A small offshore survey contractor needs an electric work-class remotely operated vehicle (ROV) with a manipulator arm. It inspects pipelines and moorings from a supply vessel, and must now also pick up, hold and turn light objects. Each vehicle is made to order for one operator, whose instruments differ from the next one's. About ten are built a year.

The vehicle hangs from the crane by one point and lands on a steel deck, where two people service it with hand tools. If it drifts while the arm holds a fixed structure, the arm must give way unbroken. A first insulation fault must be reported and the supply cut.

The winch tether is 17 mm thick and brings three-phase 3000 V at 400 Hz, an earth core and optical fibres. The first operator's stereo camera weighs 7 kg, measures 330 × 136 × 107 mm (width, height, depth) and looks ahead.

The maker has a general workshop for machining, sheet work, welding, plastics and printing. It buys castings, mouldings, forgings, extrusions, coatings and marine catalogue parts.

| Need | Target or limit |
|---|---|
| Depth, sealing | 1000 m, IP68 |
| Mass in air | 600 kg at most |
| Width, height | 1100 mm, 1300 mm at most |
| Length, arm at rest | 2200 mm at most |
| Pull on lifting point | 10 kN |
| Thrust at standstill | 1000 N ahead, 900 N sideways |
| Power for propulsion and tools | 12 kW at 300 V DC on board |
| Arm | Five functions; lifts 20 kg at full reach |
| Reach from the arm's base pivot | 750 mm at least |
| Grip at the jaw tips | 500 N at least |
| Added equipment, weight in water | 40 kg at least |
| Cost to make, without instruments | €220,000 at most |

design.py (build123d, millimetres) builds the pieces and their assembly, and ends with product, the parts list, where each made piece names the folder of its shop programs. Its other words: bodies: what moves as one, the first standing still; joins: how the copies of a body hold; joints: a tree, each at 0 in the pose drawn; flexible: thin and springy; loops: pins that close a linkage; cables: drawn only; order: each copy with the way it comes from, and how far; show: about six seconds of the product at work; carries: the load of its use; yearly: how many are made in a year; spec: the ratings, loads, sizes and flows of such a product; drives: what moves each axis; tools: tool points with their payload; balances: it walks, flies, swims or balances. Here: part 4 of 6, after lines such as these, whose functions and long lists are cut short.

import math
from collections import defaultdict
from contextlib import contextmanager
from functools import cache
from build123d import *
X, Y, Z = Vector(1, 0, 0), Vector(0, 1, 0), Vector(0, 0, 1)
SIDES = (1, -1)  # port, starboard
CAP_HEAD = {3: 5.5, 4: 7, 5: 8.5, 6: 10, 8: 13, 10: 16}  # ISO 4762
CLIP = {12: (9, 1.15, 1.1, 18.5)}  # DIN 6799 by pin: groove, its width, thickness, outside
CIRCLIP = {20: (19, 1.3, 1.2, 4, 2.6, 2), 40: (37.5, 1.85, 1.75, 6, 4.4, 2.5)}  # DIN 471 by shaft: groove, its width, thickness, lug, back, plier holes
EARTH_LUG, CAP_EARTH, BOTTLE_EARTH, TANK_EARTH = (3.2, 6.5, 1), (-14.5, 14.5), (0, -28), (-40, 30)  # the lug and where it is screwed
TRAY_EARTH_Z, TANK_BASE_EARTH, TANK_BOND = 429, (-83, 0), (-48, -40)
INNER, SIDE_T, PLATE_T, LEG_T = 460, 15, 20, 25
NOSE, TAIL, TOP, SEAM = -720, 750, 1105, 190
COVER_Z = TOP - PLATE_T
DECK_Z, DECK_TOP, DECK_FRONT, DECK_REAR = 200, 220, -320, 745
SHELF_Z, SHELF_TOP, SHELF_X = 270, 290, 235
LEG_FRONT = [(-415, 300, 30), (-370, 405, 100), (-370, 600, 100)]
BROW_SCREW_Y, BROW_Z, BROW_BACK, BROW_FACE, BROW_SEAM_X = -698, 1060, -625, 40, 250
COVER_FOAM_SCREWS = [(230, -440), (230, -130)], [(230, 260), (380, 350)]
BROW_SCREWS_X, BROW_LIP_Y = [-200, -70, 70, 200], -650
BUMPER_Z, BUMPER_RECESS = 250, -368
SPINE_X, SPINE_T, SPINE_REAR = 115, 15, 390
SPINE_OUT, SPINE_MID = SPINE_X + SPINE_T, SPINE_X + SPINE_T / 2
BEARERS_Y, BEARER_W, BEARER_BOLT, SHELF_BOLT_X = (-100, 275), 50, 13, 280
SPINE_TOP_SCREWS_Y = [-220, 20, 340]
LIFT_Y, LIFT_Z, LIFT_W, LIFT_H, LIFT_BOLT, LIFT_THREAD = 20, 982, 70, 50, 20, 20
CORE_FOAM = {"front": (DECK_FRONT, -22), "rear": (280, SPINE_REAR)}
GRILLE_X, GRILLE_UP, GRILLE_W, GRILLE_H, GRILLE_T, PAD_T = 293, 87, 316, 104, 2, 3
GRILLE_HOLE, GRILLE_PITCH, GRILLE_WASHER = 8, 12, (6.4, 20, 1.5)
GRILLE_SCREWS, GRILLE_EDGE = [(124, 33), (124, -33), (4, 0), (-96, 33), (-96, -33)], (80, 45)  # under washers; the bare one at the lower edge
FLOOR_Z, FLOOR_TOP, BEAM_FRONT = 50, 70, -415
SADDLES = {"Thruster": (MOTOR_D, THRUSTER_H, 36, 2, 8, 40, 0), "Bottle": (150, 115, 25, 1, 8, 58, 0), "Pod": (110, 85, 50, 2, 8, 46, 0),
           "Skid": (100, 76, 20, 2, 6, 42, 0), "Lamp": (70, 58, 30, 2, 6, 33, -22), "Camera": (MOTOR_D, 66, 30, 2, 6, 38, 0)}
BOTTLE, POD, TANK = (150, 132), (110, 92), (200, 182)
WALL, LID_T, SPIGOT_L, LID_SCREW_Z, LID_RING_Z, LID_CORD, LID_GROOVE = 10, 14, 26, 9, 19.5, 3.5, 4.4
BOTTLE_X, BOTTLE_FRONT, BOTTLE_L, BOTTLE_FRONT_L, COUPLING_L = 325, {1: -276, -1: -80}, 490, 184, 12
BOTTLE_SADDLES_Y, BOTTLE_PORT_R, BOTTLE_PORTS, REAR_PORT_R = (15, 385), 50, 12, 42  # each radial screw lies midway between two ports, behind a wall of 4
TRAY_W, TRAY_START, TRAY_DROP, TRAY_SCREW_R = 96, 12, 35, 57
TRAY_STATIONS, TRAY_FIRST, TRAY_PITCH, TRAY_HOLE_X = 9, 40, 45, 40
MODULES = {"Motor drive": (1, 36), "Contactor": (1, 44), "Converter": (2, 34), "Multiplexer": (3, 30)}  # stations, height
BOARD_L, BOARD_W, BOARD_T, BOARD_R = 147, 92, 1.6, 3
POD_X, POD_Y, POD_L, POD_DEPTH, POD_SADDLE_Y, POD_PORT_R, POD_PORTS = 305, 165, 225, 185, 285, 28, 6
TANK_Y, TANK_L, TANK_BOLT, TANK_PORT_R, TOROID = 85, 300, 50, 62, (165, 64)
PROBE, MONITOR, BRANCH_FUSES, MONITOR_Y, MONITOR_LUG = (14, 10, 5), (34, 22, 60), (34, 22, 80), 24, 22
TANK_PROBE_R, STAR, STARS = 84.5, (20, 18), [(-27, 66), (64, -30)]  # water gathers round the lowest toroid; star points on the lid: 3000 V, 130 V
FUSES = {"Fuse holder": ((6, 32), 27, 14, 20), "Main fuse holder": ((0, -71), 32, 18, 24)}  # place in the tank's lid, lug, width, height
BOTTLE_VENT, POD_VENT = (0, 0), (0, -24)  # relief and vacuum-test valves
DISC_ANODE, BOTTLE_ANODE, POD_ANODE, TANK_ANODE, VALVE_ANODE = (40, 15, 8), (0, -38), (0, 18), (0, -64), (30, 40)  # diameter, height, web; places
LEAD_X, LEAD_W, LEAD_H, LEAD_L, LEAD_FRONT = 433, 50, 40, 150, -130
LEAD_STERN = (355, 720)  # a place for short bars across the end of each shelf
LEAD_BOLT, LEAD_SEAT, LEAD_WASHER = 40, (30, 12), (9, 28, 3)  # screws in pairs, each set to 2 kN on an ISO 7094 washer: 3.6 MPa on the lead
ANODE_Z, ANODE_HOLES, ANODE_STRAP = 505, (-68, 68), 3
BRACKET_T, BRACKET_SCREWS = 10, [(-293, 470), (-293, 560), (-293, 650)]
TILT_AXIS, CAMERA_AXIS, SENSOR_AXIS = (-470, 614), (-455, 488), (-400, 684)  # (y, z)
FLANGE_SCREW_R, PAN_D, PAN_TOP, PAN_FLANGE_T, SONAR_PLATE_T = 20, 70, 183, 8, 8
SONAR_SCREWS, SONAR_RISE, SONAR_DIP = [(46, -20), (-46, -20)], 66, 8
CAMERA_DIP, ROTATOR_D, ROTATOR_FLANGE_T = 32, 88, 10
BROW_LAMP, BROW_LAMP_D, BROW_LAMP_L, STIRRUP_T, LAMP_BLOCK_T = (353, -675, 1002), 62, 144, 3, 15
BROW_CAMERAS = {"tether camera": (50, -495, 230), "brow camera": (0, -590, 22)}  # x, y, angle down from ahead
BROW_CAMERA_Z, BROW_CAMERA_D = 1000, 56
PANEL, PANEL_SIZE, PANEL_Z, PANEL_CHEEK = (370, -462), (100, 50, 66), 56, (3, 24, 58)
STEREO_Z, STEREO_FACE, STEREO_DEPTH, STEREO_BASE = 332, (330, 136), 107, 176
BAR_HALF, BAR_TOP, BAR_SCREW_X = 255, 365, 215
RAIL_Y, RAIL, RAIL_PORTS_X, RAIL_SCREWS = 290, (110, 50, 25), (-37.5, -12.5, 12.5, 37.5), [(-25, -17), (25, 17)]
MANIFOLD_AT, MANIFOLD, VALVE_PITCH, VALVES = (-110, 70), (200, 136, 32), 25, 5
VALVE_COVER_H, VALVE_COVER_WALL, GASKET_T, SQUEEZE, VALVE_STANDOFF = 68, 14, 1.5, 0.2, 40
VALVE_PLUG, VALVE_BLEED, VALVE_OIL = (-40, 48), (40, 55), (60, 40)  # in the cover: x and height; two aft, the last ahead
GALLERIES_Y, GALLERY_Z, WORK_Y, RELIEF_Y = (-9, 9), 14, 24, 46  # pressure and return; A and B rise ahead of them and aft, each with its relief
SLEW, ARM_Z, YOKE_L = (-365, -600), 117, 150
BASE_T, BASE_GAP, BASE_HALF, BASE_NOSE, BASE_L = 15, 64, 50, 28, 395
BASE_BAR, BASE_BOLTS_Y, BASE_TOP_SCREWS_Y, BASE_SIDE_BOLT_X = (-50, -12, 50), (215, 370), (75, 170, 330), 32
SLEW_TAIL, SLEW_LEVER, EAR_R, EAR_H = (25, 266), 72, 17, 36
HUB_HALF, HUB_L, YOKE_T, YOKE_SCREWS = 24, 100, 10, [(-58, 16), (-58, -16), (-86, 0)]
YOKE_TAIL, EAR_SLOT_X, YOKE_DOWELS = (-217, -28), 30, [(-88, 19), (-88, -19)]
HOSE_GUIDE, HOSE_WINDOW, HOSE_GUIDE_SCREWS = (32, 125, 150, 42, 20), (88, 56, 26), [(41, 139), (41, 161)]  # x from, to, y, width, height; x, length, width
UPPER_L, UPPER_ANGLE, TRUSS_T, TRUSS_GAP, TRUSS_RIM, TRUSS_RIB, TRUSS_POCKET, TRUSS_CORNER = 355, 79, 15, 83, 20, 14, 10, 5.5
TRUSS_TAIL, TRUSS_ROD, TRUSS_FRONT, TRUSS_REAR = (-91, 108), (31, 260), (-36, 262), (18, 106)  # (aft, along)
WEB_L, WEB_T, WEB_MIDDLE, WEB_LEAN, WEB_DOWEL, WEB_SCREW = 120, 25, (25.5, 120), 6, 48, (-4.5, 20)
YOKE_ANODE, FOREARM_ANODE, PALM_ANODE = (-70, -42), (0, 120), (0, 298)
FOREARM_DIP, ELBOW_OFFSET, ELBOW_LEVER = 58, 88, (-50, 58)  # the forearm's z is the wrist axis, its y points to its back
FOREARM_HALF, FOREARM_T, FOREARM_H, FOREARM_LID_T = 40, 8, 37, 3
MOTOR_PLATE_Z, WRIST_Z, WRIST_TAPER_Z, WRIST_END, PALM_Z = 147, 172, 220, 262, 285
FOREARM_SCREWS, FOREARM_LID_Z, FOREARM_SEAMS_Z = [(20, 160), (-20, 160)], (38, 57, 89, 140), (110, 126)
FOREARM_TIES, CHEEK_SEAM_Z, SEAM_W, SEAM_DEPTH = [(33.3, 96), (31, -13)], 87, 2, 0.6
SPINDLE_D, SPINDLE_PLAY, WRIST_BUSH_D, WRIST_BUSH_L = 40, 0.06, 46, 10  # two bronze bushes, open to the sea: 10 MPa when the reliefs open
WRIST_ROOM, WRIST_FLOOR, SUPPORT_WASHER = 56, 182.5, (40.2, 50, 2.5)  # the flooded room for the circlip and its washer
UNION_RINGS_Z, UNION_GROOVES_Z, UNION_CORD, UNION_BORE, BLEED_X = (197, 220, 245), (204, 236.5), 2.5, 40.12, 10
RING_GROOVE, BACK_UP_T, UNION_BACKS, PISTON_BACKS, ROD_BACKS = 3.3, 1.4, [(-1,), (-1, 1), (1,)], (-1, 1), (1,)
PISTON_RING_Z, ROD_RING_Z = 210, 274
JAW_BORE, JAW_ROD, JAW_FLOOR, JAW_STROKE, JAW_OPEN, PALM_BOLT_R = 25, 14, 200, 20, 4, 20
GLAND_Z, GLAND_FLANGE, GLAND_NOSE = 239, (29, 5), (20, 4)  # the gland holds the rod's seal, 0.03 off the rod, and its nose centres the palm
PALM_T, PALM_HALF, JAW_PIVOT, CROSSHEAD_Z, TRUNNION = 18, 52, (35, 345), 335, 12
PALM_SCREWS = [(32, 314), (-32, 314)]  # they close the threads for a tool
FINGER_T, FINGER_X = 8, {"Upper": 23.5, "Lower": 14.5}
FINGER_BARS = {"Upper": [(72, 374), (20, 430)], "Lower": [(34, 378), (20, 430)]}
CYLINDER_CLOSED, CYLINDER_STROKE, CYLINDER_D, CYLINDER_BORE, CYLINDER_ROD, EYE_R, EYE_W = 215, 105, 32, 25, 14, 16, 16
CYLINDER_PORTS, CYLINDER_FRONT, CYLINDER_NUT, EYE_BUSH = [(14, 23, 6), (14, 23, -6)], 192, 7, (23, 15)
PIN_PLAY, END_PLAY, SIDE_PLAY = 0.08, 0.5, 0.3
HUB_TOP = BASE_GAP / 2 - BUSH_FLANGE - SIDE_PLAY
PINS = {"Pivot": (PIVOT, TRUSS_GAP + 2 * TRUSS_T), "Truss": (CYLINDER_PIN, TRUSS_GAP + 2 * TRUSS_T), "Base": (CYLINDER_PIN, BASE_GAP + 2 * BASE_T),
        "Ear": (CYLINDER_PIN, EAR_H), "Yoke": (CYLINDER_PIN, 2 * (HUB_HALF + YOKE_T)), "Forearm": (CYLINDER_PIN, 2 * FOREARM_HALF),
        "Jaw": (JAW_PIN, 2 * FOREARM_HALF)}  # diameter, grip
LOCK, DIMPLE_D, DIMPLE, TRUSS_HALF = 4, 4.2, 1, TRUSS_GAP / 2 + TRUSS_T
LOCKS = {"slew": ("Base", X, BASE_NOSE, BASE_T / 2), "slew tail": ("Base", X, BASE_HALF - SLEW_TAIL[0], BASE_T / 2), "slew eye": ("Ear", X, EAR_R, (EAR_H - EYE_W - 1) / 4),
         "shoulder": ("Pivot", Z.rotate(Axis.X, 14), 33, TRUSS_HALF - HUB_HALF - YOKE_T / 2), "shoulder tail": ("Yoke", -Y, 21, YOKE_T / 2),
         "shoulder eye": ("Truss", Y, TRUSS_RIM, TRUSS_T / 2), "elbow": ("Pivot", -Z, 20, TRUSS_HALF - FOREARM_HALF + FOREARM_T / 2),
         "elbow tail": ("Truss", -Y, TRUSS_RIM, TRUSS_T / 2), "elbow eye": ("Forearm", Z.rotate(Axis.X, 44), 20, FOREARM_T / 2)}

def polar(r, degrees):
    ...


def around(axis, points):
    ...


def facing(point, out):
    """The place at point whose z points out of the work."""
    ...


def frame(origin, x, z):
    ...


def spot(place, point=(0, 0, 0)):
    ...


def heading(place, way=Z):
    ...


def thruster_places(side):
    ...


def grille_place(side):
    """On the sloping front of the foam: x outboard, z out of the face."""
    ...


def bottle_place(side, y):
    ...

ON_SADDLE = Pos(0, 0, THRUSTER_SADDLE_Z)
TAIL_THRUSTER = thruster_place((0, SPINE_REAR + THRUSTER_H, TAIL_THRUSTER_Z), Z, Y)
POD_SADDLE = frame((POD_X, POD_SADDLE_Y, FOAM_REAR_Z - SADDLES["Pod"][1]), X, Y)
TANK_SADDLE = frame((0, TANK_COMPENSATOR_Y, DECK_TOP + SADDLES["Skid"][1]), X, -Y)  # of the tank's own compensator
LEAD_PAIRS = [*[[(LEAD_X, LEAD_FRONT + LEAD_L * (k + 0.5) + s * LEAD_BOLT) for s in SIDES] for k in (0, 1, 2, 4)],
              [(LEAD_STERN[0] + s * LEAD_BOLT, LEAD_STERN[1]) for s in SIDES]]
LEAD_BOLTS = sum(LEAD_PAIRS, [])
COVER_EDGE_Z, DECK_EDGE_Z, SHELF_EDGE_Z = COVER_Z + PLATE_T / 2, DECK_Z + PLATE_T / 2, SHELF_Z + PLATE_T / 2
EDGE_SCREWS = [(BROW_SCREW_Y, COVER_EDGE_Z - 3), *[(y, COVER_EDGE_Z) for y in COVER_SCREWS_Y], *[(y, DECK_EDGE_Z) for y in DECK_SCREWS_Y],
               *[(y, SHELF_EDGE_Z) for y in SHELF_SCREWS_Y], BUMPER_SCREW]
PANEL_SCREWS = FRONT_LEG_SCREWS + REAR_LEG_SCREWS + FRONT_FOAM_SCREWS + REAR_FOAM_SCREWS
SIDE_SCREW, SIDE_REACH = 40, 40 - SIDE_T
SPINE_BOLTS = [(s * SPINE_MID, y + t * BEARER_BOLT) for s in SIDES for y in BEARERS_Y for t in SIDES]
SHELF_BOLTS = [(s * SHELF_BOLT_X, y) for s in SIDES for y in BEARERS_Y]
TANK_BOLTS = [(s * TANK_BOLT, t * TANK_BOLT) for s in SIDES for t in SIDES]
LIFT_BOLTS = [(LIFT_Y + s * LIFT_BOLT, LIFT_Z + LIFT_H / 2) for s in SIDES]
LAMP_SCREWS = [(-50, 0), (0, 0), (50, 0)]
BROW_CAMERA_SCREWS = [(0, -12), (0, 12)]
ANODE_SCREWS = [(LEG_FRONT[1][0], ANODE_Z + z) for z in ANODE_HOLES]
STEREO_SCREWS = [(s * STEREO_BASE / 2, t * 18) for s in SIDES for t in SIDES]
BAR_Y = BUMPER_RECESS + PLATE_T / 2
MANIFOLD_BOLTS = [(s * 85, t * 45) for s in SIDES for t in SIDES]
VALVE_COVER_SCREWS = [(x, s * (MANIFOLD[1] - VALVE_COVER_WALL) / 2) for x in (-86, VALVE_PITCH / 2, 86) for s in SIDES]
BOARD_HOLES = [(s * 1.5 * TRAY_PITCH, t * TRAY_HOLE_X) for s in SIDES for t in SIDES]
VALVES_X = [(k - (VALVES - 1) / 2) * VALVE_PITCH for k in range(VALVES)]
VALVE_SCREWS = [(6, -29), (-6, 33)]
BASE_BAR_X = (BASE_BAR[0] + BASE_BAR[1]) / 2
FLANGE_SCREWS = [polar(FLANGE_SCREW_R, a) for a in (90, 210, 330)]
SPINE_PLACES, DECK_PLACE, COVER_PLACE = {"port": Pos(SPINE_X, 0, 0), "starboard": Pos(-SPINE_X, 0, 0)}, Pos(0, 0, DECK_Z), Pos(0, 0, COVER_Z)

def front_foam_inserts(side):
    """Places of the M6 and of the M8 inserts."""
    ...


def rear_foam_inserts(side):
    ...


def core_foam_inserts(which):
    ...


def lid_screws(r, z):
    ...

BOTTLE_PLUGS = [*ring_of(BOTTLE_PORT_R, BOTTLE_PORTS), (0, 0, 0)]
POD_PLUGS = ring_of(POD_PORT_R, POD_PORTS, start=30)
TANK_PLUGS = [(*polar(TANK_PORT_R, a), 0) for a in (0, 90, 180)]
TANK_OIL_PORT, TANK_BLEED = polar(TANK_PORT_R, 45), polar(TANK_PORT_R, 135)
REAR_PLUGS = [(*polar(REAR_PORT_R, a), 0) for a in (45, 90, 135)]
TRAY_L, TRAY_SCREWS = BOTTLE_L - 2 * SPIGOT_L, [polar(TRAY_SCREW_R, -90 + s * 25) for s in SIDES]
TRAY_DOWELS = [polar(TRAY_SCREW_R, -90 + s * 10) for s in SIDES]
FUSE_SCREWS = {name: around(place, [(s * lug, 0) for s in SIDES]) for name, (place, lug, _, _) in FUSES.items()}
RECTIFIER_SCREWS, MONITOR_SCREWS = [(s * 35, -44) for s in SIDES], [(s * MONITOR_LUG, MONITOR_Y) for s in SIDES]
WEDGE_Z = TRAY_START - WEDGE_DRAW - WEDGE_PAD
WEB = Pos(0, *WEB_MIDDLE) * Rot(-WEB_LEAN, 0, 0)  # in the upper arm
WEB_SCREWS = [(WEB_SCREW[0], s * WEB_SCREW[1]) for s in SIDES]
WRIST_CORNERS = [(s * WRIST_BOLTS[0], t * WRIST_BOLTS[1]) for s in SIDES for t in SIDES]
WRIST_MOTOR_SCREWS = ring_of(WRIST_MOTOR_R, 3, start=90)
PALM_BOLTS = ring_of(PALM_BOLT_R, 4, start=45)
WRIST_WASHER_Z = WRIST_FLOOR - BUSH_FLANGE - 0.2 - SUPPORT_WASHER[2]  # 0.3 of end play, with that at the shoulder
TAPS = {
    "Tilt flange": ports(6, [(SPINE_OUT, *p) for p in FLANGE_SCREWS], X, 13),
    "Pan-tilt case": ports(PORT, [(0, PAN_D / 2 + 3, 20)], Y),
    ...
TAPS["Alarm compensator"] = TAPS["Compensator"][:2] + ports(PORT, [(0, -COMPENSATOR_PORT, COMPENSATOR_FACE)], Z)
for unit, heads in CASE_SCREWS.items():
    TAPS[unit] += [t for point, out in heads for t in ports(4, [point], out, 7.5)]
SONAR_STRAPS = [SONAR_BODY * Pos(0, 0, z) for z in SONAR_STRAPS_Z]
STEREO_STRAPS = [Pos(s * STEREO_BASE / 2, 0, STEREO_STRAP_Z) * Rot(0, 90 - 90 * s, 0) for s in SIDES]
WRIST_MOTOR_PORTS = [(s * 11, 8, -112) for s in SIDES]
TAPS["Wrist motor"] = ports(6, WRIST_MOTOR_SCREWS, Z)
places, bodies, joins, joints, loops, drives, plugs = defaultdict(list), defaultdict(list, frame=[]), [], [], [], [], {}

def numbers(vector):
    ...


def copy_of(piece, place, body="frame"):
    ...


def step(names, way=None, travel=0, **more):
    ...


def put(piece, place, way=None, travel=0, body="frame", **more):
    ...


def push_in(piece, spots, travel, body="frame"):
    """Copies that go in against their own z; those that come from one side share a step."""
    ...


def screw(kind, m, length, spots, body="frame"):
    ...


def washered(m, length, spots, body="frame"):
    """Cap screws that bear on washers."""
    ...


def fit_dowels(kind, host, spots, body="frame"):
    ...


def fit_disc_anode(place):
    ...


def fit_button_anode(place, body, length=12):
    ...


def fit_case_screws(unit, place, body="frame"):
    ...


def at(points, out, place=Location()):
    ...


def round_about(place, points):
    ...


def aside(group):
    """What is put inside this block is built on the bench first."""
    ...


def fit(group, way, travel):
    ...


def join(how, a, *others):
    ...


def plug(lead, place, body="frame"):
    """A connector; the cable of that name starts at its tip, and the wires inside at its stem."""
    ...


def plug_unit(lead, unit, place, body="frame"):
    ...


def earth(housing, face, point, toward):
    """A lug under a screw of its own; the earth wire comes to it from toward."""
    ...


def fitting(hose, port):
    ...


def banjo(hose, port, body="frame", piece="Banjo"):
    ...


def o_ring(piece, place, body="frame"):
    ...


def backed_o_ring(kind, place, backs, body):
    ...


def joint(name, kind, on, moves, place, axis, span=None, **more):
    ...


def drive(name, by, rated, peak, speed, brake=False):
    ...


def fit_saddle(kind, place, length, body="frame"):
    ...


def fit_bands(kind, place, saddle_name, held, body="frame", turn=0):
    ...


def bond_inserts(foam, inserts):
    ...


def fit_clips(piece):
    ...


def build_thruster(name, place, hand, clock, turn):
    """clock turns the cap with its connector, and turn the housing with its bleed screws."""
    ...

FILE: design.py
def mount_thruster(name, place, hand, clock=0, turn=0):
    housing = build_thruster(name, place, hand, clock, turn)
    holder = fit_saddle("Thruster", place * ON_SADDLE, 35)
    fit(name, heading(place, Y), 260)
    fit_bands("Thruster", place * ON_SADDLE, holder, housing)


def close(group, size, place, travel=40):
    """A lid goes into its tube and is screwed through the wall."""
    fit(group, heading(place, -Z), travel)
    screw("Sunk", 5, 16, round_about(place, lid_screws(size[0] / 2 - 0.3, LID_SCREW_Z)))


def fit_board(place, standoff):
    push_in(f"Standoff {standoff}", at([(*p, 0) for p in BOARD_HOLES], Z, place), 12)
    put("Node board", place * Pos(0, 0, standoff), heading(place), 20)
    screw("Cap", 3, 6, at([(*p, standoff + BOARD_T) for p in BOARD_HOLES], Z, place))


def fit_module(piece, tray, station):
    place = tray * Pos(0, -TRAY_DROP, TRAY_FIRST + station * TRAY_PITCH)
    put(piece, place, heading(tray, Y), 50)
    screw("Cap", 3, 8, at([(-TRAY_HOLE_X, 3, 0), (TRAY_HOLE_X, 3, (MODULES[piece][0] - 1) * TRAY_PITCH)], Y, place))


def fit_probe(host, place):
    join("glue", host, *push_in("Leak probe", [place], 10))


def fit_compensator(piece, place, turn=0):
    """Gives the places of its three ports."""
    holder = fit_saddle("Skid", place, 25)
    fit_bands("Skid", place, holder, put(piece, place, Z, 120), turn=turn)
    return [place * Pos(point) for _, point, _, _ in TAPS[piece]]


def fit_alarm_compensator(hose, alarm, place, spout):
    outlet, filler, _ = fit_compensator("Alarm compensator", place)
    banjo(hose, outlet * Rot(0, 0, spout))
    push_in("Fill coupling", [filler], 15)
    plug_unit(alarm, "Alarm compensator", place)


# Ports of the two bottles, in the order of BOTTLE_PLUGS and REAR_PLUGS; those without a lead are blanked
CONTROL_LEADS = ["link", "control feed", "valves", "thruster alarm", "stereo", "camera tilt", "main camera", "pan-tilt", "sonar", "brow camera",
                 "tether camera", "tank alarm", "depth"], ["log", "lamps", "fibre"]
POWER_LEADS = ["port rear thruster", "link", None, None, None, "pump", "starboard rear thruster", "starboard side thruster", "starboard front thruster",
               "tail thruster", "port front thruster", "port side thruster", "power feed"], [None] * 3
POD_LEADS = ["starboard panel", "lamps", "port panel", "port lamp", "side lamp", "starboard lamp"]


def build_bottle(name, side):
    """The tray hangs on the coupling and is wired to the front lid while it is bare. The rear lid's leads have a loop and a plug each, so the long tube slides off aft."""
    front = bottle_place(side, BOTTLE_FRONT[side]) * Rot(0, 180, 0)
    coupling = front * Pos(0, 0, BOTTLE_FRONT_L)
    rear = coupling * Pos(0, 0, COUPLING_L + BOTTLE_L) * Rot(0, 180, 0)
    front, tray = front * Rot(0, 0, 180), rear * Pos(0, 0, SPIGOT_L)
    with aside(f"{name} tray"):
        ring = put("Bottle coupling", coupling)
        for z in (-LID_RING_Z, COUPLING_L + LID_RING_Z):
            o_ring("Bottle O-ring", coupling * Pos(0, 0, z))
        fit_dowels("Tray", ring, at([(*p, COUPLING_L + SPIGOT_L) for p in TRAY_DOWELS], Z, coupling))
        put("Tray", tray, Y, 30)
        screw("Cap", 5, 80, at([(*p, -SPIGOT_L) for p in TRAY_SCREWS], -Z, coupling))
        earth(f"{name} tray", tray * frame((0, -TRAY_DROP, TRAY_EARTH_Z), Z, Y), (0, 0), (1, 0))
        fit_probe(ring, coupling * frame((0, -TRAY_SCREW_R, -SPIGOT_L), X, -Z))
        if side > 0:
            fit_module("Converter", tray, 0)
            fit_module("Multiplexer", tray, 2)
            fit_board(tray * frame((0, -TRAY_DROP, TRAY_FIRST + 6.5 * TRAY_PITCH), Z, Y), 10)
        else:
            for station in range(TRAY_STATIONS - 1):
                fit_module("Motor drive", tray, station)
            fit_module("Contactor", tray, TRAY_STATIONS - 1)
    lids = "Connector lid" if side > 0 else "Power lid", "Rear lid"
    for piece, place, leads, points in zip(lids, (front, rear), CONTROL_LEADS if side > 0 else POWER_LEADS, (BOTTLE_PLUGS, REAR_PLUGS)):
        with aside(f"{name} {piece.lower()}"):
            put(piece, place)
            o_ring("Bottle O-ring", place * Pos(0, 0, LID_RING_Z))
            if place is front:
                earth(name, front * Pos(0, 0, SPIGOT_L), BOTTLE_EARTH, (0, 0))
                push_in("Branch fuses" if side > 0 else "Insulation monitor", [front * Pos(0, MONITOR_Y, SPIGOT_L)], 20)
                screw("Cap", 3, 8, at([(*p, SPIGOT_L + 3) for p in MONITOR_SCREWS], Z, front))
            else:
                push_in("Vent valve", at([(*BOTTLE_VENT, -LID_T)], -Z, rear), 17)
                fit_disc_anode(rear * facing((*BOTTLE_ANODE, -LID_T), -Z))
            for lead, p in zip(leads, points):
                port = place * facing((*p[:2], -LID_T), -Z)
                plug(f"{lead} at {name}", port) if lead else push_in("Blanking plug", [port], 17)
    with aside(name):
        tubes = [put("Bottle front tube", front)]
        close(f"{name} tray", BOTTLE, coupling * Rot(0, 180, 0))
        close(f"{name} {lids[0].lower()}", BOTTLE, front, 120)
        tubes.append(put("Bottle tube", rear, Y, BOTTLE_L))
        screw("Sunk", 5, 16, round_about(coupling, lid_screws(BOTTLE[0] / 2 - 0.3, COUPLING_L + LID_SCREW_Z)))
        put("Tray wedge", tray, Y, 50)
        screw("Button", 5, 16, at([(*p, WEDGE_Z) for p in TRAY_SCREWS], -Z, tray))
        close(f"{name} rear lid", BOTTLE, rear)
    holders = [fit_saddle("Bottle", bottle_place(side, y), 30) for y in BOTTLE_SADDLES_Y]
    fit(name, Z, 200)
    for y, holder in zip(BOTTLE_SADDLES_Y, holders):
        fit_bands("Bottle", bottle_place(side, y), holder, tubes[y > coupling.position.Y], turn=90 + 90 * side)


def build_tank():
    base = Pos(0, TANK_Y, DECK_TOP + LID_T)
    top = base * frame((0, 0, TANK_L), X, -Z)
    with aside("tank lid"):
        put("Tank lid", top)
        o_ring("Tank O-ring", top * Pos(0, 0, LID_RING_Z))
        earth("tank", top * Pos(0, 0, SPIGOT_L), TANK_EARTH, (0, 0))
        put("Rectifier", top * Pos(0, RECTIFIER_SCREWS[0][1], SPIGOT_L), -Z, 30)
        screw("Cap", 5, 16, at([(*p, SPIGOT_L + 5) for p in RECTIFIER_SCREWS], Z, top))
        for holder, points in FUSE_SCREWS.items():
            put(holder, top * Pos(*FUSES[holder][0], SPIGOT_L), -Z, 30)
            screw("Cap", 3, 8, at([(*p, SPIGOT_L + 3) for p in points], Z, top))
        push_in("Star terminal", [top * Pos(*p, SPIGOT_L) for p in STARS], 15)
        fit_disc_anode(top * facing((*TANK_ANODE, -LID_T), -Z))
        earth("tank bond", top * facing((*TANK_BOND, -LID_T), -Z), (0, 0), (0, 1))
        push_in("Tether gland", at([(0, 0, -LID_T)], -Z, top), 25)
        push_in("Port plug", at([(*TANK_BLEED, -LID_T)], -Z, top), 15)
        for lead, p in zip(("control feed", "fibre", "power feed"), TANK_PLUGS):
            plug(f"{lead} at tank", top * facing((*p[:2], -LID_T), -Z))
        fitting("oil at tank", top * facing((*TANK_OIL_PORT, -LID_T), -Z))
    with aside("tank"):
        fit_probe(put("Tank base", base), base * frame((*polar(TANK_PROBE_R, -30), SPIGOT_L), polar(1, 60), Z))
        o_ring("Tank O-ring", base * Pos(0, 0, LID_RING_Z))
        earth("tank base", base * Pos(0, 0, SPIGOT_L), TANK_BASE_EARTH, (TANK_BASE_EARTH[0], -10))
        for k in range(3):
            put("Toroid", base * Pos(0, 0, SPIGOT_L + k * TOROID[1]), Z, 230)
        washered(10, 210, [base * Pos(0, 0, SPIGOT_L + 3 * TOROID[1])])
        put("Tank tube", base, Z, 260)
        screw("Sunk", 5, 16, round_about(base, lid_screws(TANK[0] / 2 - 0.3, LID_SCREW_Z)))
        close("tank lid", TANK, top, 70)
    fit("tank", Z, 900)
    washered(8, 40, at([(x, TANK_Y + y, DECK_Z) for x, y in TANK_BOLTS], -Z))
    fit_alarm_compensator("tank oil", "tank alarm", TANK_SADDLE, 30)


RAIL_HOSES = [["starboard front thruster", "starboard side thruster", "port side thruster", "port front thruster"],  # ahead and aft, from starboard
              ["starboard rear thruster", "tail thruster", None, "port rear thruster"]]


def build_rail():
    (length, width, height), place = RAIL, Pos(0, RAIL_Y, DECK_TOP)
    with aside("oil rail"):
        put("Oil rail", place)
        fitting("oil at rail", place * facing((length / 2, 0, height / 2), X))
        push_in("Port plug", at([(-length / 2, 0, height / 2)], -X, place), 15)
        for s, hoses in zip((-1, 1), RAIL_HOSES):
            for x, hose in zip(RAIL_PORTS_X, hoses):
                port = place * facing((x, s * width / 2, height / 2), Y * s)
                fitting(f"{hose} at rail", port) if hose else push_in("Port plug", [port], 15)
    fit("oil rail", Z, 40)
    washered(6, 40, at([(*p, height) for p in RAIL_SCREWS], Z, place))


def mount_pod():
    place = frame((POD_X, POD_Y, POD_SADDLE.position.Z), X, Y)
    with aside("pod lid"):
        fit_probe(put("Pod lid", place), place * Rot(0, 0, -30) * Pos(0, POD_PORT_R + 8, SPIGOT_L))
        o_ring("Pod O-ring", place * Pos(0, 0, LID_RING_Z))
        push_in("Lamp dimmer", [place * Pos(0, 0, SPIGOT_L)], 20)
        for lead, p in zip(POD_LEADS, POD_PLUGS):
            plug(f"{lead} at pod", place * facing((*p[:2], -LID_T), -Z))
    with aside("pod"):
        cup = put("Pod cup", place)
        push_in("Vent valve", [place * Pos(*POD_VENT, POD_L)], 17)
        fit_disc_anode(place * Pos(*POD_ANODE, POD_L))
        close("pod lid", POD, place, 170)
    holder = fit_saddle("Pod", POD_SADDLE, 35)
    fit("pod", -Z, 150)
    fit_bands("Pod", POD_SADDLE, holder, cup)


def build_core():
    put("Deck", DECK_PLACE)
    fit_clips("Deck")
    build_rail()
    step([copy_of("Bearer", Pos(0, y, DECK_Z)) for y in BEARERS_Y], -Z, 40)
    for name, place in SPINE_PLACES.items():
        with aside(f"{name} spine"):
            put(f"Spine {name}", place)
            fit_clips(f"Spine {name}")
        fit(f"{name} spine", Z, 40)
    screw("Cap", 8, 60, at([(*p, DECK_Z - PLATE_T) for p in SPINE_BOLTS], -Z))
    build_tank()
    for which in CORE_FOAM:
        with aside(f"{which} core"):
            bond_inserts(put(f"Core foam {which}", Location()), core_foam_inserts(which))
            if which == "rear":
                mount_thruster("tail thruster", TAIL_THRUSTER, "right", turn=160)
        fit(f"{which} core", Z, 450)
        screw("Sunk", 6, SIDE_SCREW, [p * Pos(0, 0, SPINE_T) for p in core_foam_inserts(which)[6]])
    put("Lift block", Pos(0, LIFT_Y, LIFT_Z), Z, 130)
    screw("Sunk", 10, 40, [facing((s * SPINE_OUT, *p), X * s) for s in SIDES for p in LIFT_BOLTS])
    push_in("Lift eye", [Pos(0, LIFT_Y, LIFT_Z + LIFT_H)], 40)
    for side, name in zip(SIDES, ("port", "starboard")):
        flip = Rot(0, 90 - 90 * side, 0)
        put("Deck foam", Pos(0, 0, (DECK_TOP + SHELF_Z) / 2) * flip, Z, 60)
        with aside(f"{name} shelf"):
            shelf = put("Shelf", Pos(0, 0, SHELF_EDGE_Z) * flip)
            join("press", shelf, *push_in("Shelf insert", at([(side * x, y, SHELF_Z) for x, y in LEAD_BOLTS], -Z), 25))
        fit(f"{name} shelf", Z, 60)
    washered(8, 110, at([(*p, SHELF_TOP) for p in SHELF_BOLTS], Z))
    build_bottle("control bottle", 1)
    build_bottle("power bottle", -1)
    for side in SIDES:  # the lead trims it level, and comes off for a payload
        layers = [[(1, 0), (1, 1), (3, 2)], [(3, 2)], [(3, 2)], [(1, 4)]] if side > 0 else [[(1, 4)]]
        for level, bars in enumerate(layers):
            for count, first in bars:
                put("Long lead bar" if count > 1 else "Short lead bar", Pos(side * LEAD_X, LEAD_FRONT + (first + count / 2) * LEAD_L, SHELF_TOP + level * LEAD_H), Z, 60)
        heights = (1, 1, 3, 4, 0) if side > 0 else (0, 0, 0, 1, 4)
        for level in range(heights[-1]):
            put("Short lead bar", Pos(side * LEAD_STERN[0], LEAD_STERN[1], SHELF_TOP + level * LEAD_H) * Rot(0, 0, 90), Z, 60)
        for pair, high in zip(LEAD_PAIRS, heights):
            if high:
                spots = at([(side * x, y, SHELF_TOP + high * LEAD_H - LEAD_SEAT[1]) for x, y in pair], Z)
                push_in("Lead washer", spots, 15)
                screw("Cap", 8, high * LEAD_H + 10, [p * Pos(0, 0, LEAD_WASHER[2]) for p in spots])


def build_bow():
    put("Bumper", Pos(0, 0, BUMPER_Z), -Y, 60)
    screw("Sunk", 8, 70, at([(s * SPINE_MID, BUMPER_RECESS, (BUMPER_Z + SHELF_TOP) / 2) for s in SIDES], -Y))
    stereo = frame((0, BUMPER_RECESS, STEREO_Z), X, -Y)
    with aside("stereo camera"):
        put("Camera bar", Pos(0, BAR_Y, 0))
        step([copy_of("Stereo camera", stereo), *[copy_of("Stereo dome", stereo * Pos(s * STEREO_BASE / 2, 0, STEREO_DEPTH - 30)) for s in SIDES],
              *[copy_of("Stereo strap", stereo * place) for place in STEREO_STRAPS]], -Y, 30)
        fit_case_screws("Stereo camera", stereo)
        washered(6, 30, at([(*p, -PLATE_T) for p in STEREO_SCREWS], -Z, stereo))
        plug_unit("stereo", "Stereo camera", stereo)
    fit("stereo camera", Z, 150)
    screw("Sunk", 8, 60, at([(s * BAR_SCREW_X, BAR_Y, BUMPER_Z) for s in SIDES], -Z))
    for side, name in zip(SIDES, ("port", "starboard")):
        panel = Pos(side * PANEL[0], PANEL[1], SHELF_TOP)
        cheeks = [panel * frame((s * PANEL_SIZE[0] / 2, 12, PANEL_Z), Y, X * s) for s in SIDES]
        lamp = [copy_of("LED panel", panel), copy_of("LED array", panel)]
        with aside(f"{name} panel"):
            step(lamp + [copy_of("LED panel cheek", place) for place in cheeks])
            screw("Button", 6, 12, [place * Pos(0, 0, PANEL_CHEEK[0]) for place in cheeks])
            fit_case_screws("LED panel", panel)
        fit(f"{name} panel", Z, 60)
        join("glue", *lamp)  # potted in by its maker
        screw("Sunk", 8, 60, at([(side * PANEL[0], PANEL[1] + 12, BUMPER_Z)], -Z))
        plug_unit(f"{name} panel", "LED panel", panel)
    tilt, depth, rotator = Pos(0, *TILT_AXIS), Pos(0, *SENSOR_AXIS), Pos(0, *CAMERA_AXIS)
    look = rotator * Rot(CAMERA_DIP, 0, 0)
    camera, sonar_plate = look * frame((0, 0, 0), Z, -Y), tilt * Pos(0, 0, PAN_TOP + PAN_FLANGE_T)
    sonar = sonar_plate * Pos(0, 0, SONAR_PLATE_T)
    with aside("instruments"):
        put("Instrument bracket", Pos(SPINE_OUT, 0, 0))
        worm = [copy_of("Rotator case", rotator), copy_of("Rotator flange", look, "camera")]
        step(worm, -X, 30)
        unit = [copy_of("Tilt flange", tilt), copy_of("Pan-tilt case", tilt, "mast"), copy_of("Pan flange", tilt, "sonar head")]
        step(unit, -X, 30)
        fit_case_screws("Pan-tilt case", tilt, "mast")
        put("Depth sensor", depth, -X, 10)
        screw("Sunk", 6, 20, at([(SPINE_OUT + BRACKET_T, *p) for axis in (TILT_AXIS, CAMERA_AXIS, SENSOR_AXIS) for p in around(axis, FLANGE_SCREWS)], X))
        holder = fit_saddle("Camera", camera, 20, "camera")
        lens = [copy_of("Main camera", camera, "camera"), copy_of("Main camera window", camera, "camera")]
        step(lens, -X, 80)
        fit_bands("Camera", camera, holder, lens[0], "camera")
        put("Sonar plate", sonar_plate, Z, 30, "sonar head")
        screw("Sunk", 6, 16, at([(*p, SONAR_PLATE_T) for p in FLANGE_SCREWS], Z, sonar_plate), "sonar head")
        step([copy_of("Sonar", sonar, "sonar head"), *[copy_of("Sonar strap", sonar * place, "sonar head") for place in SONAR_STRAPS]], Z, 30)
        screw("Cap", 6, 20, at([(*p, 0) for p in SONAR_SCREWS], -Z, sonar_plate), "sonar head")
        for lead, name, place, body in (("camera tilt", "Rotator case", rotator, "frame"), ("pan-tilt", "Pan-tilt case", tilt, "mast"),
                                        ("depth", "Depth sensor", depth, "frame"), ("main camera", "Main camera", camera, "camera"),
                                        ("sonar", "Sonar", sonar, "sonar head")):
            plug_unit(lead, name, place, body)
    fit("instruments", -Y, 250)
    screw("Cap", 8, 25, at([(SPINE_OUT + BRACKET_T, *p) for p in BRACKET_SCREWS], X))
    joint("sonar tilt", "hinge", "frame", "mast", tilt, X, (-5, 85))
    joint("sonar pan", "hinge", "mast", "sonar head", sonar_plate, Z, (-22.5, 22.5))
    joint("camera tilt", "hinge", "frame", "camera", rotator, X, (-62, 28))
    drive("sonar tilt", unit[:2], 20, 30, 20, True)
    drive("sonar pan", unit[1:], 14, 20, 20, True)
    drive("camera tilt", worm, 10, 15, 20, True)


def build_top():
    with aside("top"):
        put("Top cover", COVER_PLACE)
        fit_clips("Top cover")
        put("Brow", Pos(0, 0, BROW_Z), -Z, 60)
        screw("Sunk", 6, SIDE_SCREW, at([(x, BROW_LIP_Y, BROW_Z) for x in BROW_SCREWS_X], -Z))
        for side, name in zip(SIDES, ("port", "starboard")):
            roof = Pos(side * BROW_LAMP[0], BROW_LAMP[1], BROW_Z - LAMP_BLOCK_T) * Rot(0, 0, 90 - 90 * side)
            lamp = roof * facing((0, 0, BROW_LAMP[2] - roof.position.Z), X)
            put("Lamp block", roof * Pos(0, 0, LAMP_BLOCK_T), -Z, 30)
            put("Lamp stirrup", roof, -Z, 30)
            screw("Button", 6, 35, at([(*p, -STIRRUP_T) for p in LAMP_SCREWS], -Z, roof))
            step([copy_of("Brow lamp", lamp), copy_of("Brow lamp glass", lamp)], -Z, 70)
            screw("Button", 6, 12, at([(0, 0, BROW_LAMP_L / 2 + STIRRUP_T)], Z, lamp))
            plug_unit(f"{name} lamp", "Brow lamp", lamp)
        for lead, (x, y, dip) in BROW_CAMERAS.items():
            roof, camera = Pos(x, y, COVER_Z), Pos(x, y, BROW_CAMERA_Z) * Rot(90 + dip, 0, 0)
            put("Camera stirrup", roof, -Z, 40)
            screw("Button", 6, 20, at([(*p, -STIRRUP_T) for p in BROW_CAMERA_SCREWS], -Z, roof))
            step([copy_of("Brow camera", camera), copy_of("Brow camera window", camera)], -Z, 110)
            screw("Button", 6, 12, [camera * facing((s * (BROW_CAMERA_D / 2 + 2 + STIRRUP_T), 0, 0), X * s) for s in SIDES])
            plug_unit(lead, "Brow camera", camera)
    fit("top", Z, 200)
    screw("Sunk", 6, SIDE_SCREW, at([(s * SPINE_MID, y, TOP) for s in SIDES for y in SPINE_TOP_SCREWS_Y], Z))

def build_side(name, side):
    out, thrusters = X * side, thruster_places(side)
    hand, other = ("left", "right")[::side]
    with aside(f"{name} front foam"):
        bond_inserts(put(f"Front foam {name}", Location()), front_foam_inserts(side))
        mount_thruster(f"{name} front thruster", thrusters["front"], hand)
        mount_thruster(f"{name} side thruster", thrusters["side"], hand, -150 * side, 90 * side)
        face = grille_place(side)
        put("Grille pad", face, heading(face), 20)
        put("Grille", face * Pos(0, 0, PAD_T), heading(face), 20)
        heads = at([(*p, PAD_T + GRILLE_T) for p in GRILLE_SCREWS[:3 if side > 0 else 5]], Z, face)
        push_in("Grille washer", heads, 5)
        screw("Button", 6, 25, [p * Pos(0, 0, GRILLE_WASHER[2]) for p in heads] + [face * Pos(GRILLE_EDGE[0], -side * GRILLE_EDGE[1], PAD_T + GRILLE_T)])
        if side > 0:
            _, height, _, _, _, _, shift = SADDLES["Lamp"]
            lamp = face * frame((GRILLE_SCREWS[-1][0], -shift, PAD_T + GRILLE_T + height), Y, X)
            holder = fit_saddle("Lamp", lamp, 35)
            fit_bands("Lamp", lamp, holder, put("Side lamp", lamp, heading(face), 60))
            plug_unit("side lamp", "Side lamp", lamp)
    with aside(f"{name} rear foam"):
        bond_inserts(put(f"Rear foam {name}", Location()), rear_foam_inserts(side))
        mount_thruster(f"{name} rear thruster", thrusters["rear"], other, 40 * side)
        if side > 0:
            mount_pod()
    with aside(f"{name} side"):
        put(f"Side plate {name}", Pos(side * INNER, 0, 0))
        step([copy_of(leg, Pos(side * (INNER - LEG_T / 2), 0, 0)) for leg in ("Front leg", "Rear leg")], -out, 40)
        fit(f"{name} front foam", -out, 60)
        fit(f"{name} rear foam", -out, 60)
        screw("Sunk", 6, SIDE_SCREW, at([(side * (INNER + SIDE_T), *p) for p in PANEL_SCREWS], out))
        put("Anode", frame((side * (INNER - LEG_T / 2), LEG_FRONT[1][0], ANODE_Z), X, -Y), -Y, 20)
        screw("Cap", 5, 20, at([(side * (INNER - LEG_T / 2), y - ANODE_STRAP, z) for y, z in ANODE_SCREWS], -Y))
    fit(f"{name} side", out, 420)
    plugs[f"{name} anode"] = ("frame", facing((side * (INNER - LEG_T / 2), LEG_FRONT[1][0] - ANODE_STRAP - 2, ANODE_Z + ANODE_HOLES[0] - CAP_HEAD[5] / 2), -Z))
    for bolt, y in zip(("bearer bolt", "rear bearer bolt"), BEARERS_Y):
        plugs[f"{name} {bolt}"] = ("frame", facing((side * SHELF_BOLT_X, y - CAP_HEAD[8] / 2, SHELF_TOP + 5), -Y))
    screw("Sunk", 6, SIDE_SCREW, at([(side * (INNER + SIDE_T), *p) for p in EDGE_SCREWS], out))
    screw("Sunk", 6, SIDE_SCREW, at([(side * x, y, TOP) for x, y in sum(COVER_FOAM_SCREWS, [])], Z))


# ---- Arm
BASE = Pos(*SLEW, ARM_Z)
UPPER = BASE * Pos(0, -YOKE_L, 0) * Rot(90 - UPPER_ANGLE, 0, 0)
ELBOW = UPPER * Pos(0, 0, UPPER_L)
FOREARM = Pos(ELBOW.position) * Rot(90 + FOREARM_DIP, 0, 0) * Pos(0, ELBOW_OFFSET, 0)


def fit_pin(kind, centre, axis, body, clip_from, dimple=None):
    d, grip = PINS[kind]
    put(f"{kind} pin", frame(centre + axis * (grip / 2), dimple or -clip_from, axis), axis, grip + 10, body)
    seat = frame(centre - axis * (grip / 2 + END_PLAY + (CLIP | CIRCLIP)[d][2]), -clip_from, axis)
    put(f"Clip {d}", seat, clip_from, 20, body) if d in CLIP else put(f"Circlip {d}", seat, body=body, in_place="opened")


def lock_pin(name, link, centre, axis, body, clip_from):
    """A pin with its clip and its set screw; link: the place of the plates that hold it."""
    kind, out, edge, depth = LOCKS[name]
    (d, grip), out = PINS[kind], heading(link, out)
    tip = (d - PIN_PLAY) / 2 - DIMPLE
    length = max(n for n in (8, 12, 20) if tip + n < edge + 1.5)
    fit_pin(kind, centre, axis, body, clip_from, out)
    screw("Set", LOCK, length, [facing(centre + axis * (grip / 2 - depth) + out * (tip + length), out)], body)


def fit_spacers(piece, centre, axis, start, way, body):
    step([copy_of(piece, facing(centre + axis * (s * (start + SIDE_PLAY / 2)), axis * s), body) for s in SIDES], way, 40)


def fit_cylinder(name, on, moves, tail, eye, axis, way, travel):
    """A cylinder between two pins: its barrel swings on one body, and its rod closes the loop on the next."""
    place, out = frame(tail, eye - tail, axis), (eye - tail).length - CYLINDER_CLOSED
    parts = [copy_of("Cylinder barrel", place, f"{name} barrel"), copy_of("Cylinder rod", place * Pos(out, 0, 0), f"{name} rod")]
    step([*parts, copy_of("Cylinder nut", place, f"{name} barrel"), copy_of("Eye bush", place, f"{name} barrel"),
          copy_of("Eye bush", place * Pos(CYLINDER_CLOSED + out, 0, 0), f"{name} rod")], way, travel)
    joint(f"{name} cylinder swing", "hinge", on, f"{name} barrel", place, Z, (-50, 50))
    joint(f"{name} cylinder stroke", "slide", f"{name} barrel", f"{name} rod", place * Pos(CYLINDER_CLOSED / 2, 0, 0), X, (round(-out, 2), round(CYLINDER_STROKE - out, 2)))
    loops.append({"between": [f"{name} rod", moves], "at": numbers(eye), "axis": numbers(axis)})
    for line, port in zip("AB", CYLINDER_PORTS):
        plugs[f"{name} {line}"] = (f"{name} barrel", place * facing(port, -X))
    return parts


def build_hand():
    ahead, back, pushed = heading(FOREARM), heading(FOREARM, -Z), FOREARM * Pos(0, 0, JAW_OPEN)
    lever = JAW_PIVOT[1] - CROSSHEAD_Z
    opened = math.degrees(math.atan2(lever, JAW_PIVOT[0]) - math.atan2(lever - JAW_OPEN, JAW_PIVOT[0]))
    with aside("piston"):
        piston = put("Jaw piston", pushed, body="piston")
        backed_o_ring("Piston", pushed * Pos(0, 0, PISTON_RING_Z), PISTON_BACKS, "piston")
    with aside("gland"):
        put("Jaw gland", FOREARM, body="hand")
        o_ring("Gland O-ring", FOREARM * Pos(0, 0, GLAND_Z + 7), "hand")
        backed_o_ring("Rod", FOREARM * Pos(0, 0, ROD_RING_Z), ROD_BACKS, "hand")
    with aside("spindle"):
        spindle = put("Wrist spindle", FOREARM, body="hand")
        for z, backs in zip(UNION_RINGS_Z, UNION_BACKS):
            backed_o_ring("Union", FOREARM * Pos(0, 0, z), backs, "hand")
        fit("piston", ahead, 100)
        fit("gland", ahead, 105)
        put("Palm", FOREARM, ahead, 55, "hand")
        screw("Sunk", 6, 30, at([(*p[:2], PALM_Z + PALM_T) for p in PALM_BOLTS], Z, FOREARM), "hand")
        screw("Button", 4, 6, [FOREARM * facing((s * FOREARM_HALF, *p), X * s) for s in SIDES for p in PALM_SCREWS], "hand")
        fit_button_anode(FOREARM * facing((-FOREARM_HALF, *PALM_ANODE), -X), "hand")
    with aside("fingers"):
        put("Crosshead", pushed * frame((0, 0, CROSSHEAD_Z), Z, X), body="piston")
        for jaw, turn in (("Lower", 180), ("Upper", 0)):
            body, x, pivot, centre = f"{jaw.lower()} jaw", FINGER_X[jaw], FOREARM * Rot(0, 0, turn) * Pos(0, *JAW_PIVOT), spot(pushed, (0, 0, CROSSHEAD_Z))
            place = pivot * Rot(-opened, 0, 0) * Pos(0, -JAW_PIVOT[0], -JAW_PIVOT[1])
            for s in SIDES:
                put(f"{jaw} finger", place * Pos(s * (x + FINGER_T / 2), 0, 0), heading(place, X * s), 25, body)
            step([copy_of(f"{jaw} finger bar", place * facing((0, *p), X), body) for p in FINGER_BARS[jaw]], heading(place, Y), 40)
            heads = [place * facing((s * (x + FINGER_T), *p), X * s) for s in (SIDES if turn else SIDES[::-1]) for p in FINGER_BARS[jaw]]
            fit_button_anode(heads[0], body, 20)
            screw("Button", 5, 16, heads[1:], body)
            joint(body, "hinge", "hand", body, pivot, -X, (-7, 27))
            loops.append({"between": [body, "piston"], "type": "slot", "at": numbers(centre), "axis": numbers(X), "along": numbers((centre - pivot.position).normalized())})
    with aside("wrist"):
        housing = put("Wrist housing", FOREARM, body="forearm")
        bushes = push_in("Wrist bush", [FOREARM * facing((0, 0, WRIST_FLOOR), -Z), FOREARM * Pos(0, 0, WRIST_END)], 25, "forearm")
        push_in("Bleed screw", at([(BLEED_X, FOREARM_H + FOREARM_LID_T, z) for z in UNION_GROOVES_Z], Y, FOREARM), 10, "forearm")
        fit("spindle", ahead, 110)
        put("Support washer", FOREARM * Pos(0, 0, WRIST_WASHER_Z), back, 35, "hand")
        put(f"Circlip {SPINDLE_D}", FOREARM * Pos(0, 0, WRIST_WASHER_Z - CIRCLIP[SPINDLE_D][1]), body="hand", in_place="opened")
        fit("fingers", ahead, 80)
        screw("Cap", 8, 30, at([(0, 0, CROSSHEAD_Z + 8)], Z, pushed), "piston")
        for s in SIDES:
            fit_pin("Jaw", spot(FOREARM, (0, s * JAW_PIVOT[0], JAW_PIVOT[1])), X, "hand", heading(FOREARM, Y * s))
        for line, z, turn in zip("AB", UNION_GROOVES_Z, (-25, 30)):
            banjo(f"jaw {line}", FOREARM * frame((0, -FOREARM_H - FOREARM_LID_T, z), -Z, -Y) * Rot(0, 0, turn), "forearm")
    join("press", housing, *bushes)
    joint("wrist", "hinge", "forearm", "hand", FOREARM * Pos(0, 0, WRIST_END), Z)
    joint("jaw", "slide", "hand", "piston", FOREARM * Pos(0, 0, GLAND_Z), Z, (-JAW_OPEN, JAW_STROKE - JAW_OPEN))
    drive("jaw", [spindle, piston], 4200, 4700, 12, True)  # it closes on the rod side: 1.2 kN of grip in the throat, 0.6 kN at the tips


def build_forearm():
    back, face = heading(FOREARM, -Z), FOREARM * Pos(0, 0, MOTOR_PLATE_Z)
    build_hand()
    with aside("forearm"):
        put("Motor plate", face, body="forearm")
        motor = [copy_of("Wrist motor", face, "forearm"), copy_of("Wrist motor shaft", face, "hand")]
        step(motor, back, 30)
        screw("Cap", 6, 30, at([(*p[:2], WRIST_Z - MOTOR_PLATE_Z - 7) for p in WRIST_MOTOR_SCREWS], Z, face), "forearm")
        fit("wrist", -back, 30)
        screw("Cap", 6, 40, at([(*p, 0) for p in WRIST_CORNERS], -Z, face), "forearm")
        for s, name in zip(SIDES, ("port", "starboard")):
            put(f"Forearm cheek {name}", FOREARM * Pos(s * (FOREARM_HALF - FOREARM_T), 0, 0), X * s, 20, "forearm")
            screw("Sunk", 6, 16, at([(s * FOREARM_HALF, *p) for p in FOREARM_SCREWS], X * s, FOREARM), "forearm")
        fit_button_anode(FOREARM * facing((-FOREARM_HALF, *FOREARM_ANODE), -X), "forearm")
        for p in FOREARM_TIES:
            put("Forearm tie", FOREARM * facing((0, *p), X), heading(FOREARM, Y), 20, "forearm")
            screw("Button", 4, 16, [FOREARM * facing((s * FOREARM_HALF, *p), X * s) for s in SIDES], "forearm")
        put("Forearm lid", FOREARM * frame((0, FOREARM_H, 0), -X, Y), heading(FOREARM, Y), 20, "forearm")
        screw("Button", 4, 12, at([(s * (FOREARM_HALF - FOREARM_T / 2), FOREARM_H + FOREARM_LID_T, z) for s in SIDES for z in FOREARM_LID_Z], Y, FOREARM), "forearm")
    for line, port in zip("AB", WRIST_MOTOR_PORTS):
        plugs[f"wrist {line}"] = ("forearm", face * facing(port, -Z))
    drive("wrist", motor, 40, 50, 120)  # 32 cm3, less the drag of the union's rings


def build_arm():
    half, ahead = BASE_GAP / 2, heading(UPPER, -Y)
    joint("slew", "hinge", "frame", "yoke", BASE, Z, (-47.5, 46.5))
    joint("shoulder", "hinge", "yoke", "upper arm", UPPER, -X, (-65, 30))
    joint("elbow", "hinge", "upper arm", "forearm", ELBOW, -X, (-15.5, 84.5))
    with aside("yoke"):
        hub = put("Yoke hub", BASE, body="yoke")
        join("press", hub, *push_in("Pivot bush", [BASE * facing((0, 0, s * HUB_TOP), Z * s) for s in SIDES], 20, "yoke"))
        for s, name in zip(SIDES, ("port", "starboard")):
            fit_dowels("Yoke", hub, at([(s * HUB_HALF, *p) for p in YOKE_DOWELS], X * s, BASE), "yoke")
            put(f"Yoke cheek {name}", BASE * Pos(s * HUB_HALF, 0, 0), X * s, 15, "yoke")
            screw("Sunk", 8, 30, at([(s * (HUB_HALF + YOKE_T), *p) for p in YOKE_SCREWS], X * s, BASE), "yoke")
        fit_button_anode(BASE * facing((-HUB_HALF - YOKE_T, *YOKE_ANODE), -X), "yoke")
    for s, name in zip(SIDES, ("port", "starboard")):
        with aside(f"{name} truss"):
            plate = put(f"Truss plate {name}", UPPER * Pos(s * TRUSS_GAP / 2, 0, 0), body="upper arm")
            join("press", plate, *push_in("Pivot bush", at([(s * TRUSS_GAP / 2, 0, z) for z in (0, UPPER_L)], X * -s, UPPER), 20, "upper arm"))
    with aside("upper arm"):
        web = put("Truss web", UPPER * WEB, body="upper arm")
        for s, name in zip(SIDES, ("port", "starboard")):
            fit_dowels("Web", web, at([(s * TRUSS_GAP / 2, 0, t * WEB_DOWEL) for t in SIDES], X * s, UPPER * WEB), "upper arm")
            fit(f"{name} truss", X * s, 20)
            screw("Sunk", 6, 30, at([(s * TRUSS_HALF, *p) for p in WEB_SCREWS], X * s, UPPER * WEB), "upper arm")
        fit_button_anode(UPPER * WEB * facing((0, WEB_T / 2, 0), Y), "upper arm")
    build_forearm()
    with aside("arm"):
        put("Base lower plate", BASE * Pos(0, 0, -half - BASE_T))
        put("Base bar", BASE, Z, 30)
        put("Base upper plate", BASE * Pos(0, 0, half), Z, 30)
        screw("Sunk", 10, 35, [BASE * facing((BASE_BAR_X, y, s * (half + BASE_T)), Z * s) for s in SIDES for y in BASE_TOP_SCREWS_Y])
        fit("yoke", -Y, 70)
        lock_pin("slew", BASE, BASE.position, Z, "frame", X)
        tail, eye = spot(BASE, SLEW_TAIL), spot(BASE, (SLEW_LEVER, 0))
        drive("slew", fit_cylinder("slew", "frame", "yoke", tail, eye, Z, X, 70), 190, 350, 20, True)  # rated: at the least lever, pulling
        fit_spacers("Middle spacer", tail, Z, EYE_W / 2, Y, "frame")
        lock_pin("slew tail", BASE, tail, Z, "frame", X)
        lock_pin("slew eye", BASE, eye, Z, "yoke", X)
        put("Hose guide", BASE * Pos(0, 0, half + BASE_T), Z, 30)
        screw("Cap", 6, 30, at([(*p, half + BASE_T + HOSE_GUIDE[4]) for p in HOSE_GUIDE_SCREWS], Z, BASE))
        tail, eye = spot(BASE, (0, *YOKE_TAIL)), spot(UPPER, (0, *TRUSS_ROD))
        drive("shoulder", fit_cylinder("shoulder", "yoke", "upper arm", tail, eye, X, -Y, 80), 240, 450, 20, True)  # rated: at the least lever, lifting
        fit_spacers("Short spacer", tail, X, EYE_W / 2, -Y, "yoke")
        lock_pin("shoulder tail", BASE, tail, X, "yoke", -Y)
        fit("upper arm", (0, *polar(1, 70)), 340)
        fit_spacers("Shoulder spacer", UPPER.position, X, HUB_HALF + YOKE_T, -Z, "yoke")
        lock_pin("shoulder", BASE, UPPER.position, X, "yoke", -Z)
        fit_spacers("Long spacer", eye, X, EYE_W / 2, Y, "upper arm")
        lock_pin("shoulder eye", UPPER, eye, X, "upper arm", Y)
        tail, eye = spot(UPPER, (0, *TRUSS_TAIL)), spot(FOREARM, (0, *ELBOW_LEVER))
        drive("elbow", fit_cylinder("elbow", "upper arm", "forearm", tail, eye, X, ahead, 100), 220, 430, 20, True)
        fit_spacers("Long spacer", tail, X, EYE_W / 2, ahead, "upper arm")
        lock_pin("elbow tail", UPPER, tail, X, "upper arm", ahead)
        fit("forearm", heading(FOREARM, Y), 130)
        lock_pin("elbow", FOREARM, ELBOW.position, X, "forearm", Z)
        fit_spacers("Middle spacer", eye, X, EYE_W / 2, heading(FOREARM, -Y), "forearm")
        lock_pin("elbow eye", FOREARM, eye, X, "forearm", -Y)


FUNCTIONS = ["slew", "shoulder", "elbow", "wrist", "jaw"]  # the valves, from starboard


def build_valve_pack():
    length, width, height = MANIFOLD
    block = Pos(*MANIFOLD_AT, FLOOR_TOP)
    top = block * Pos(0, 0, height)
    cover = top * Pos(0, 0, GASKET_T * (1 - SQUEEZE))
    with aside("valve pack"):
        fit_probe(put("Valve manifold", block), top * frame((78, 0, 0), Y, Z))
        for function, x in zip(FUNCTIONS, VALVES_X):
            put("Valve", top * Pos(x, 0, 0), Z, 40)
            screw("Cap", 4, 30, at([(x + u, v, 23) for u, v in VALVE_SCREWS], Z, top))
            for line, s in zip("AB", (-1, 1)):
                push_in("Slew relief" if (function, line) == ("slew", "A") else "Port relief", [top * Pos(x, s * RELIEF_Y, 0)], 15)
                fitting(f"{function} {line} at valves", block * facing((x, s * width / 2, GALLERY_Z), Y * s))
        for line, y, s in zip(("pressure", "return"), GALLERIES_Y, SIDES):
            banjo(f"{line} at valves", block * frame((s * length / 2, y, GALLERY_Z), Z, X * s))
            push_in("Port plug", at([(-s * length / 2, y, GALLERY_Z)], X * -s, block), 15)
        fit_board(top, VALVE_STANDOFF)
        put("Valve gasket", top, Z, 70)
        put("Valve cover", cover, Z, 70)
        washered(5, 80, at([(*p, VALVE_COVER_H) for p in VALVE_COVER_SCREWS], Z, cover))
        plug("valves", cover * facing((VALVE_PLUG[0], width / 2, VALVE_PLUG[1]), Y))
        push_in("Port plug", at([(VALVE_BLEED[0], width / 2, VALVE_BLEED[1])], Y, cover), 15)
        fitting("cover oil at valves", cover * facing((VALVE_OIL[0], -width / 2, VALVE_OIL[1]), -Y))
        fit_disc_anode(cover * facing((length / 2, *VALVE_ANODE), X))
    fit("valve pack", Z, 140)
    screw("Sunk", 6, 30, at([(*p, -PLATE_T) for p in MANIFOLD_BOLTS], -Z, block))
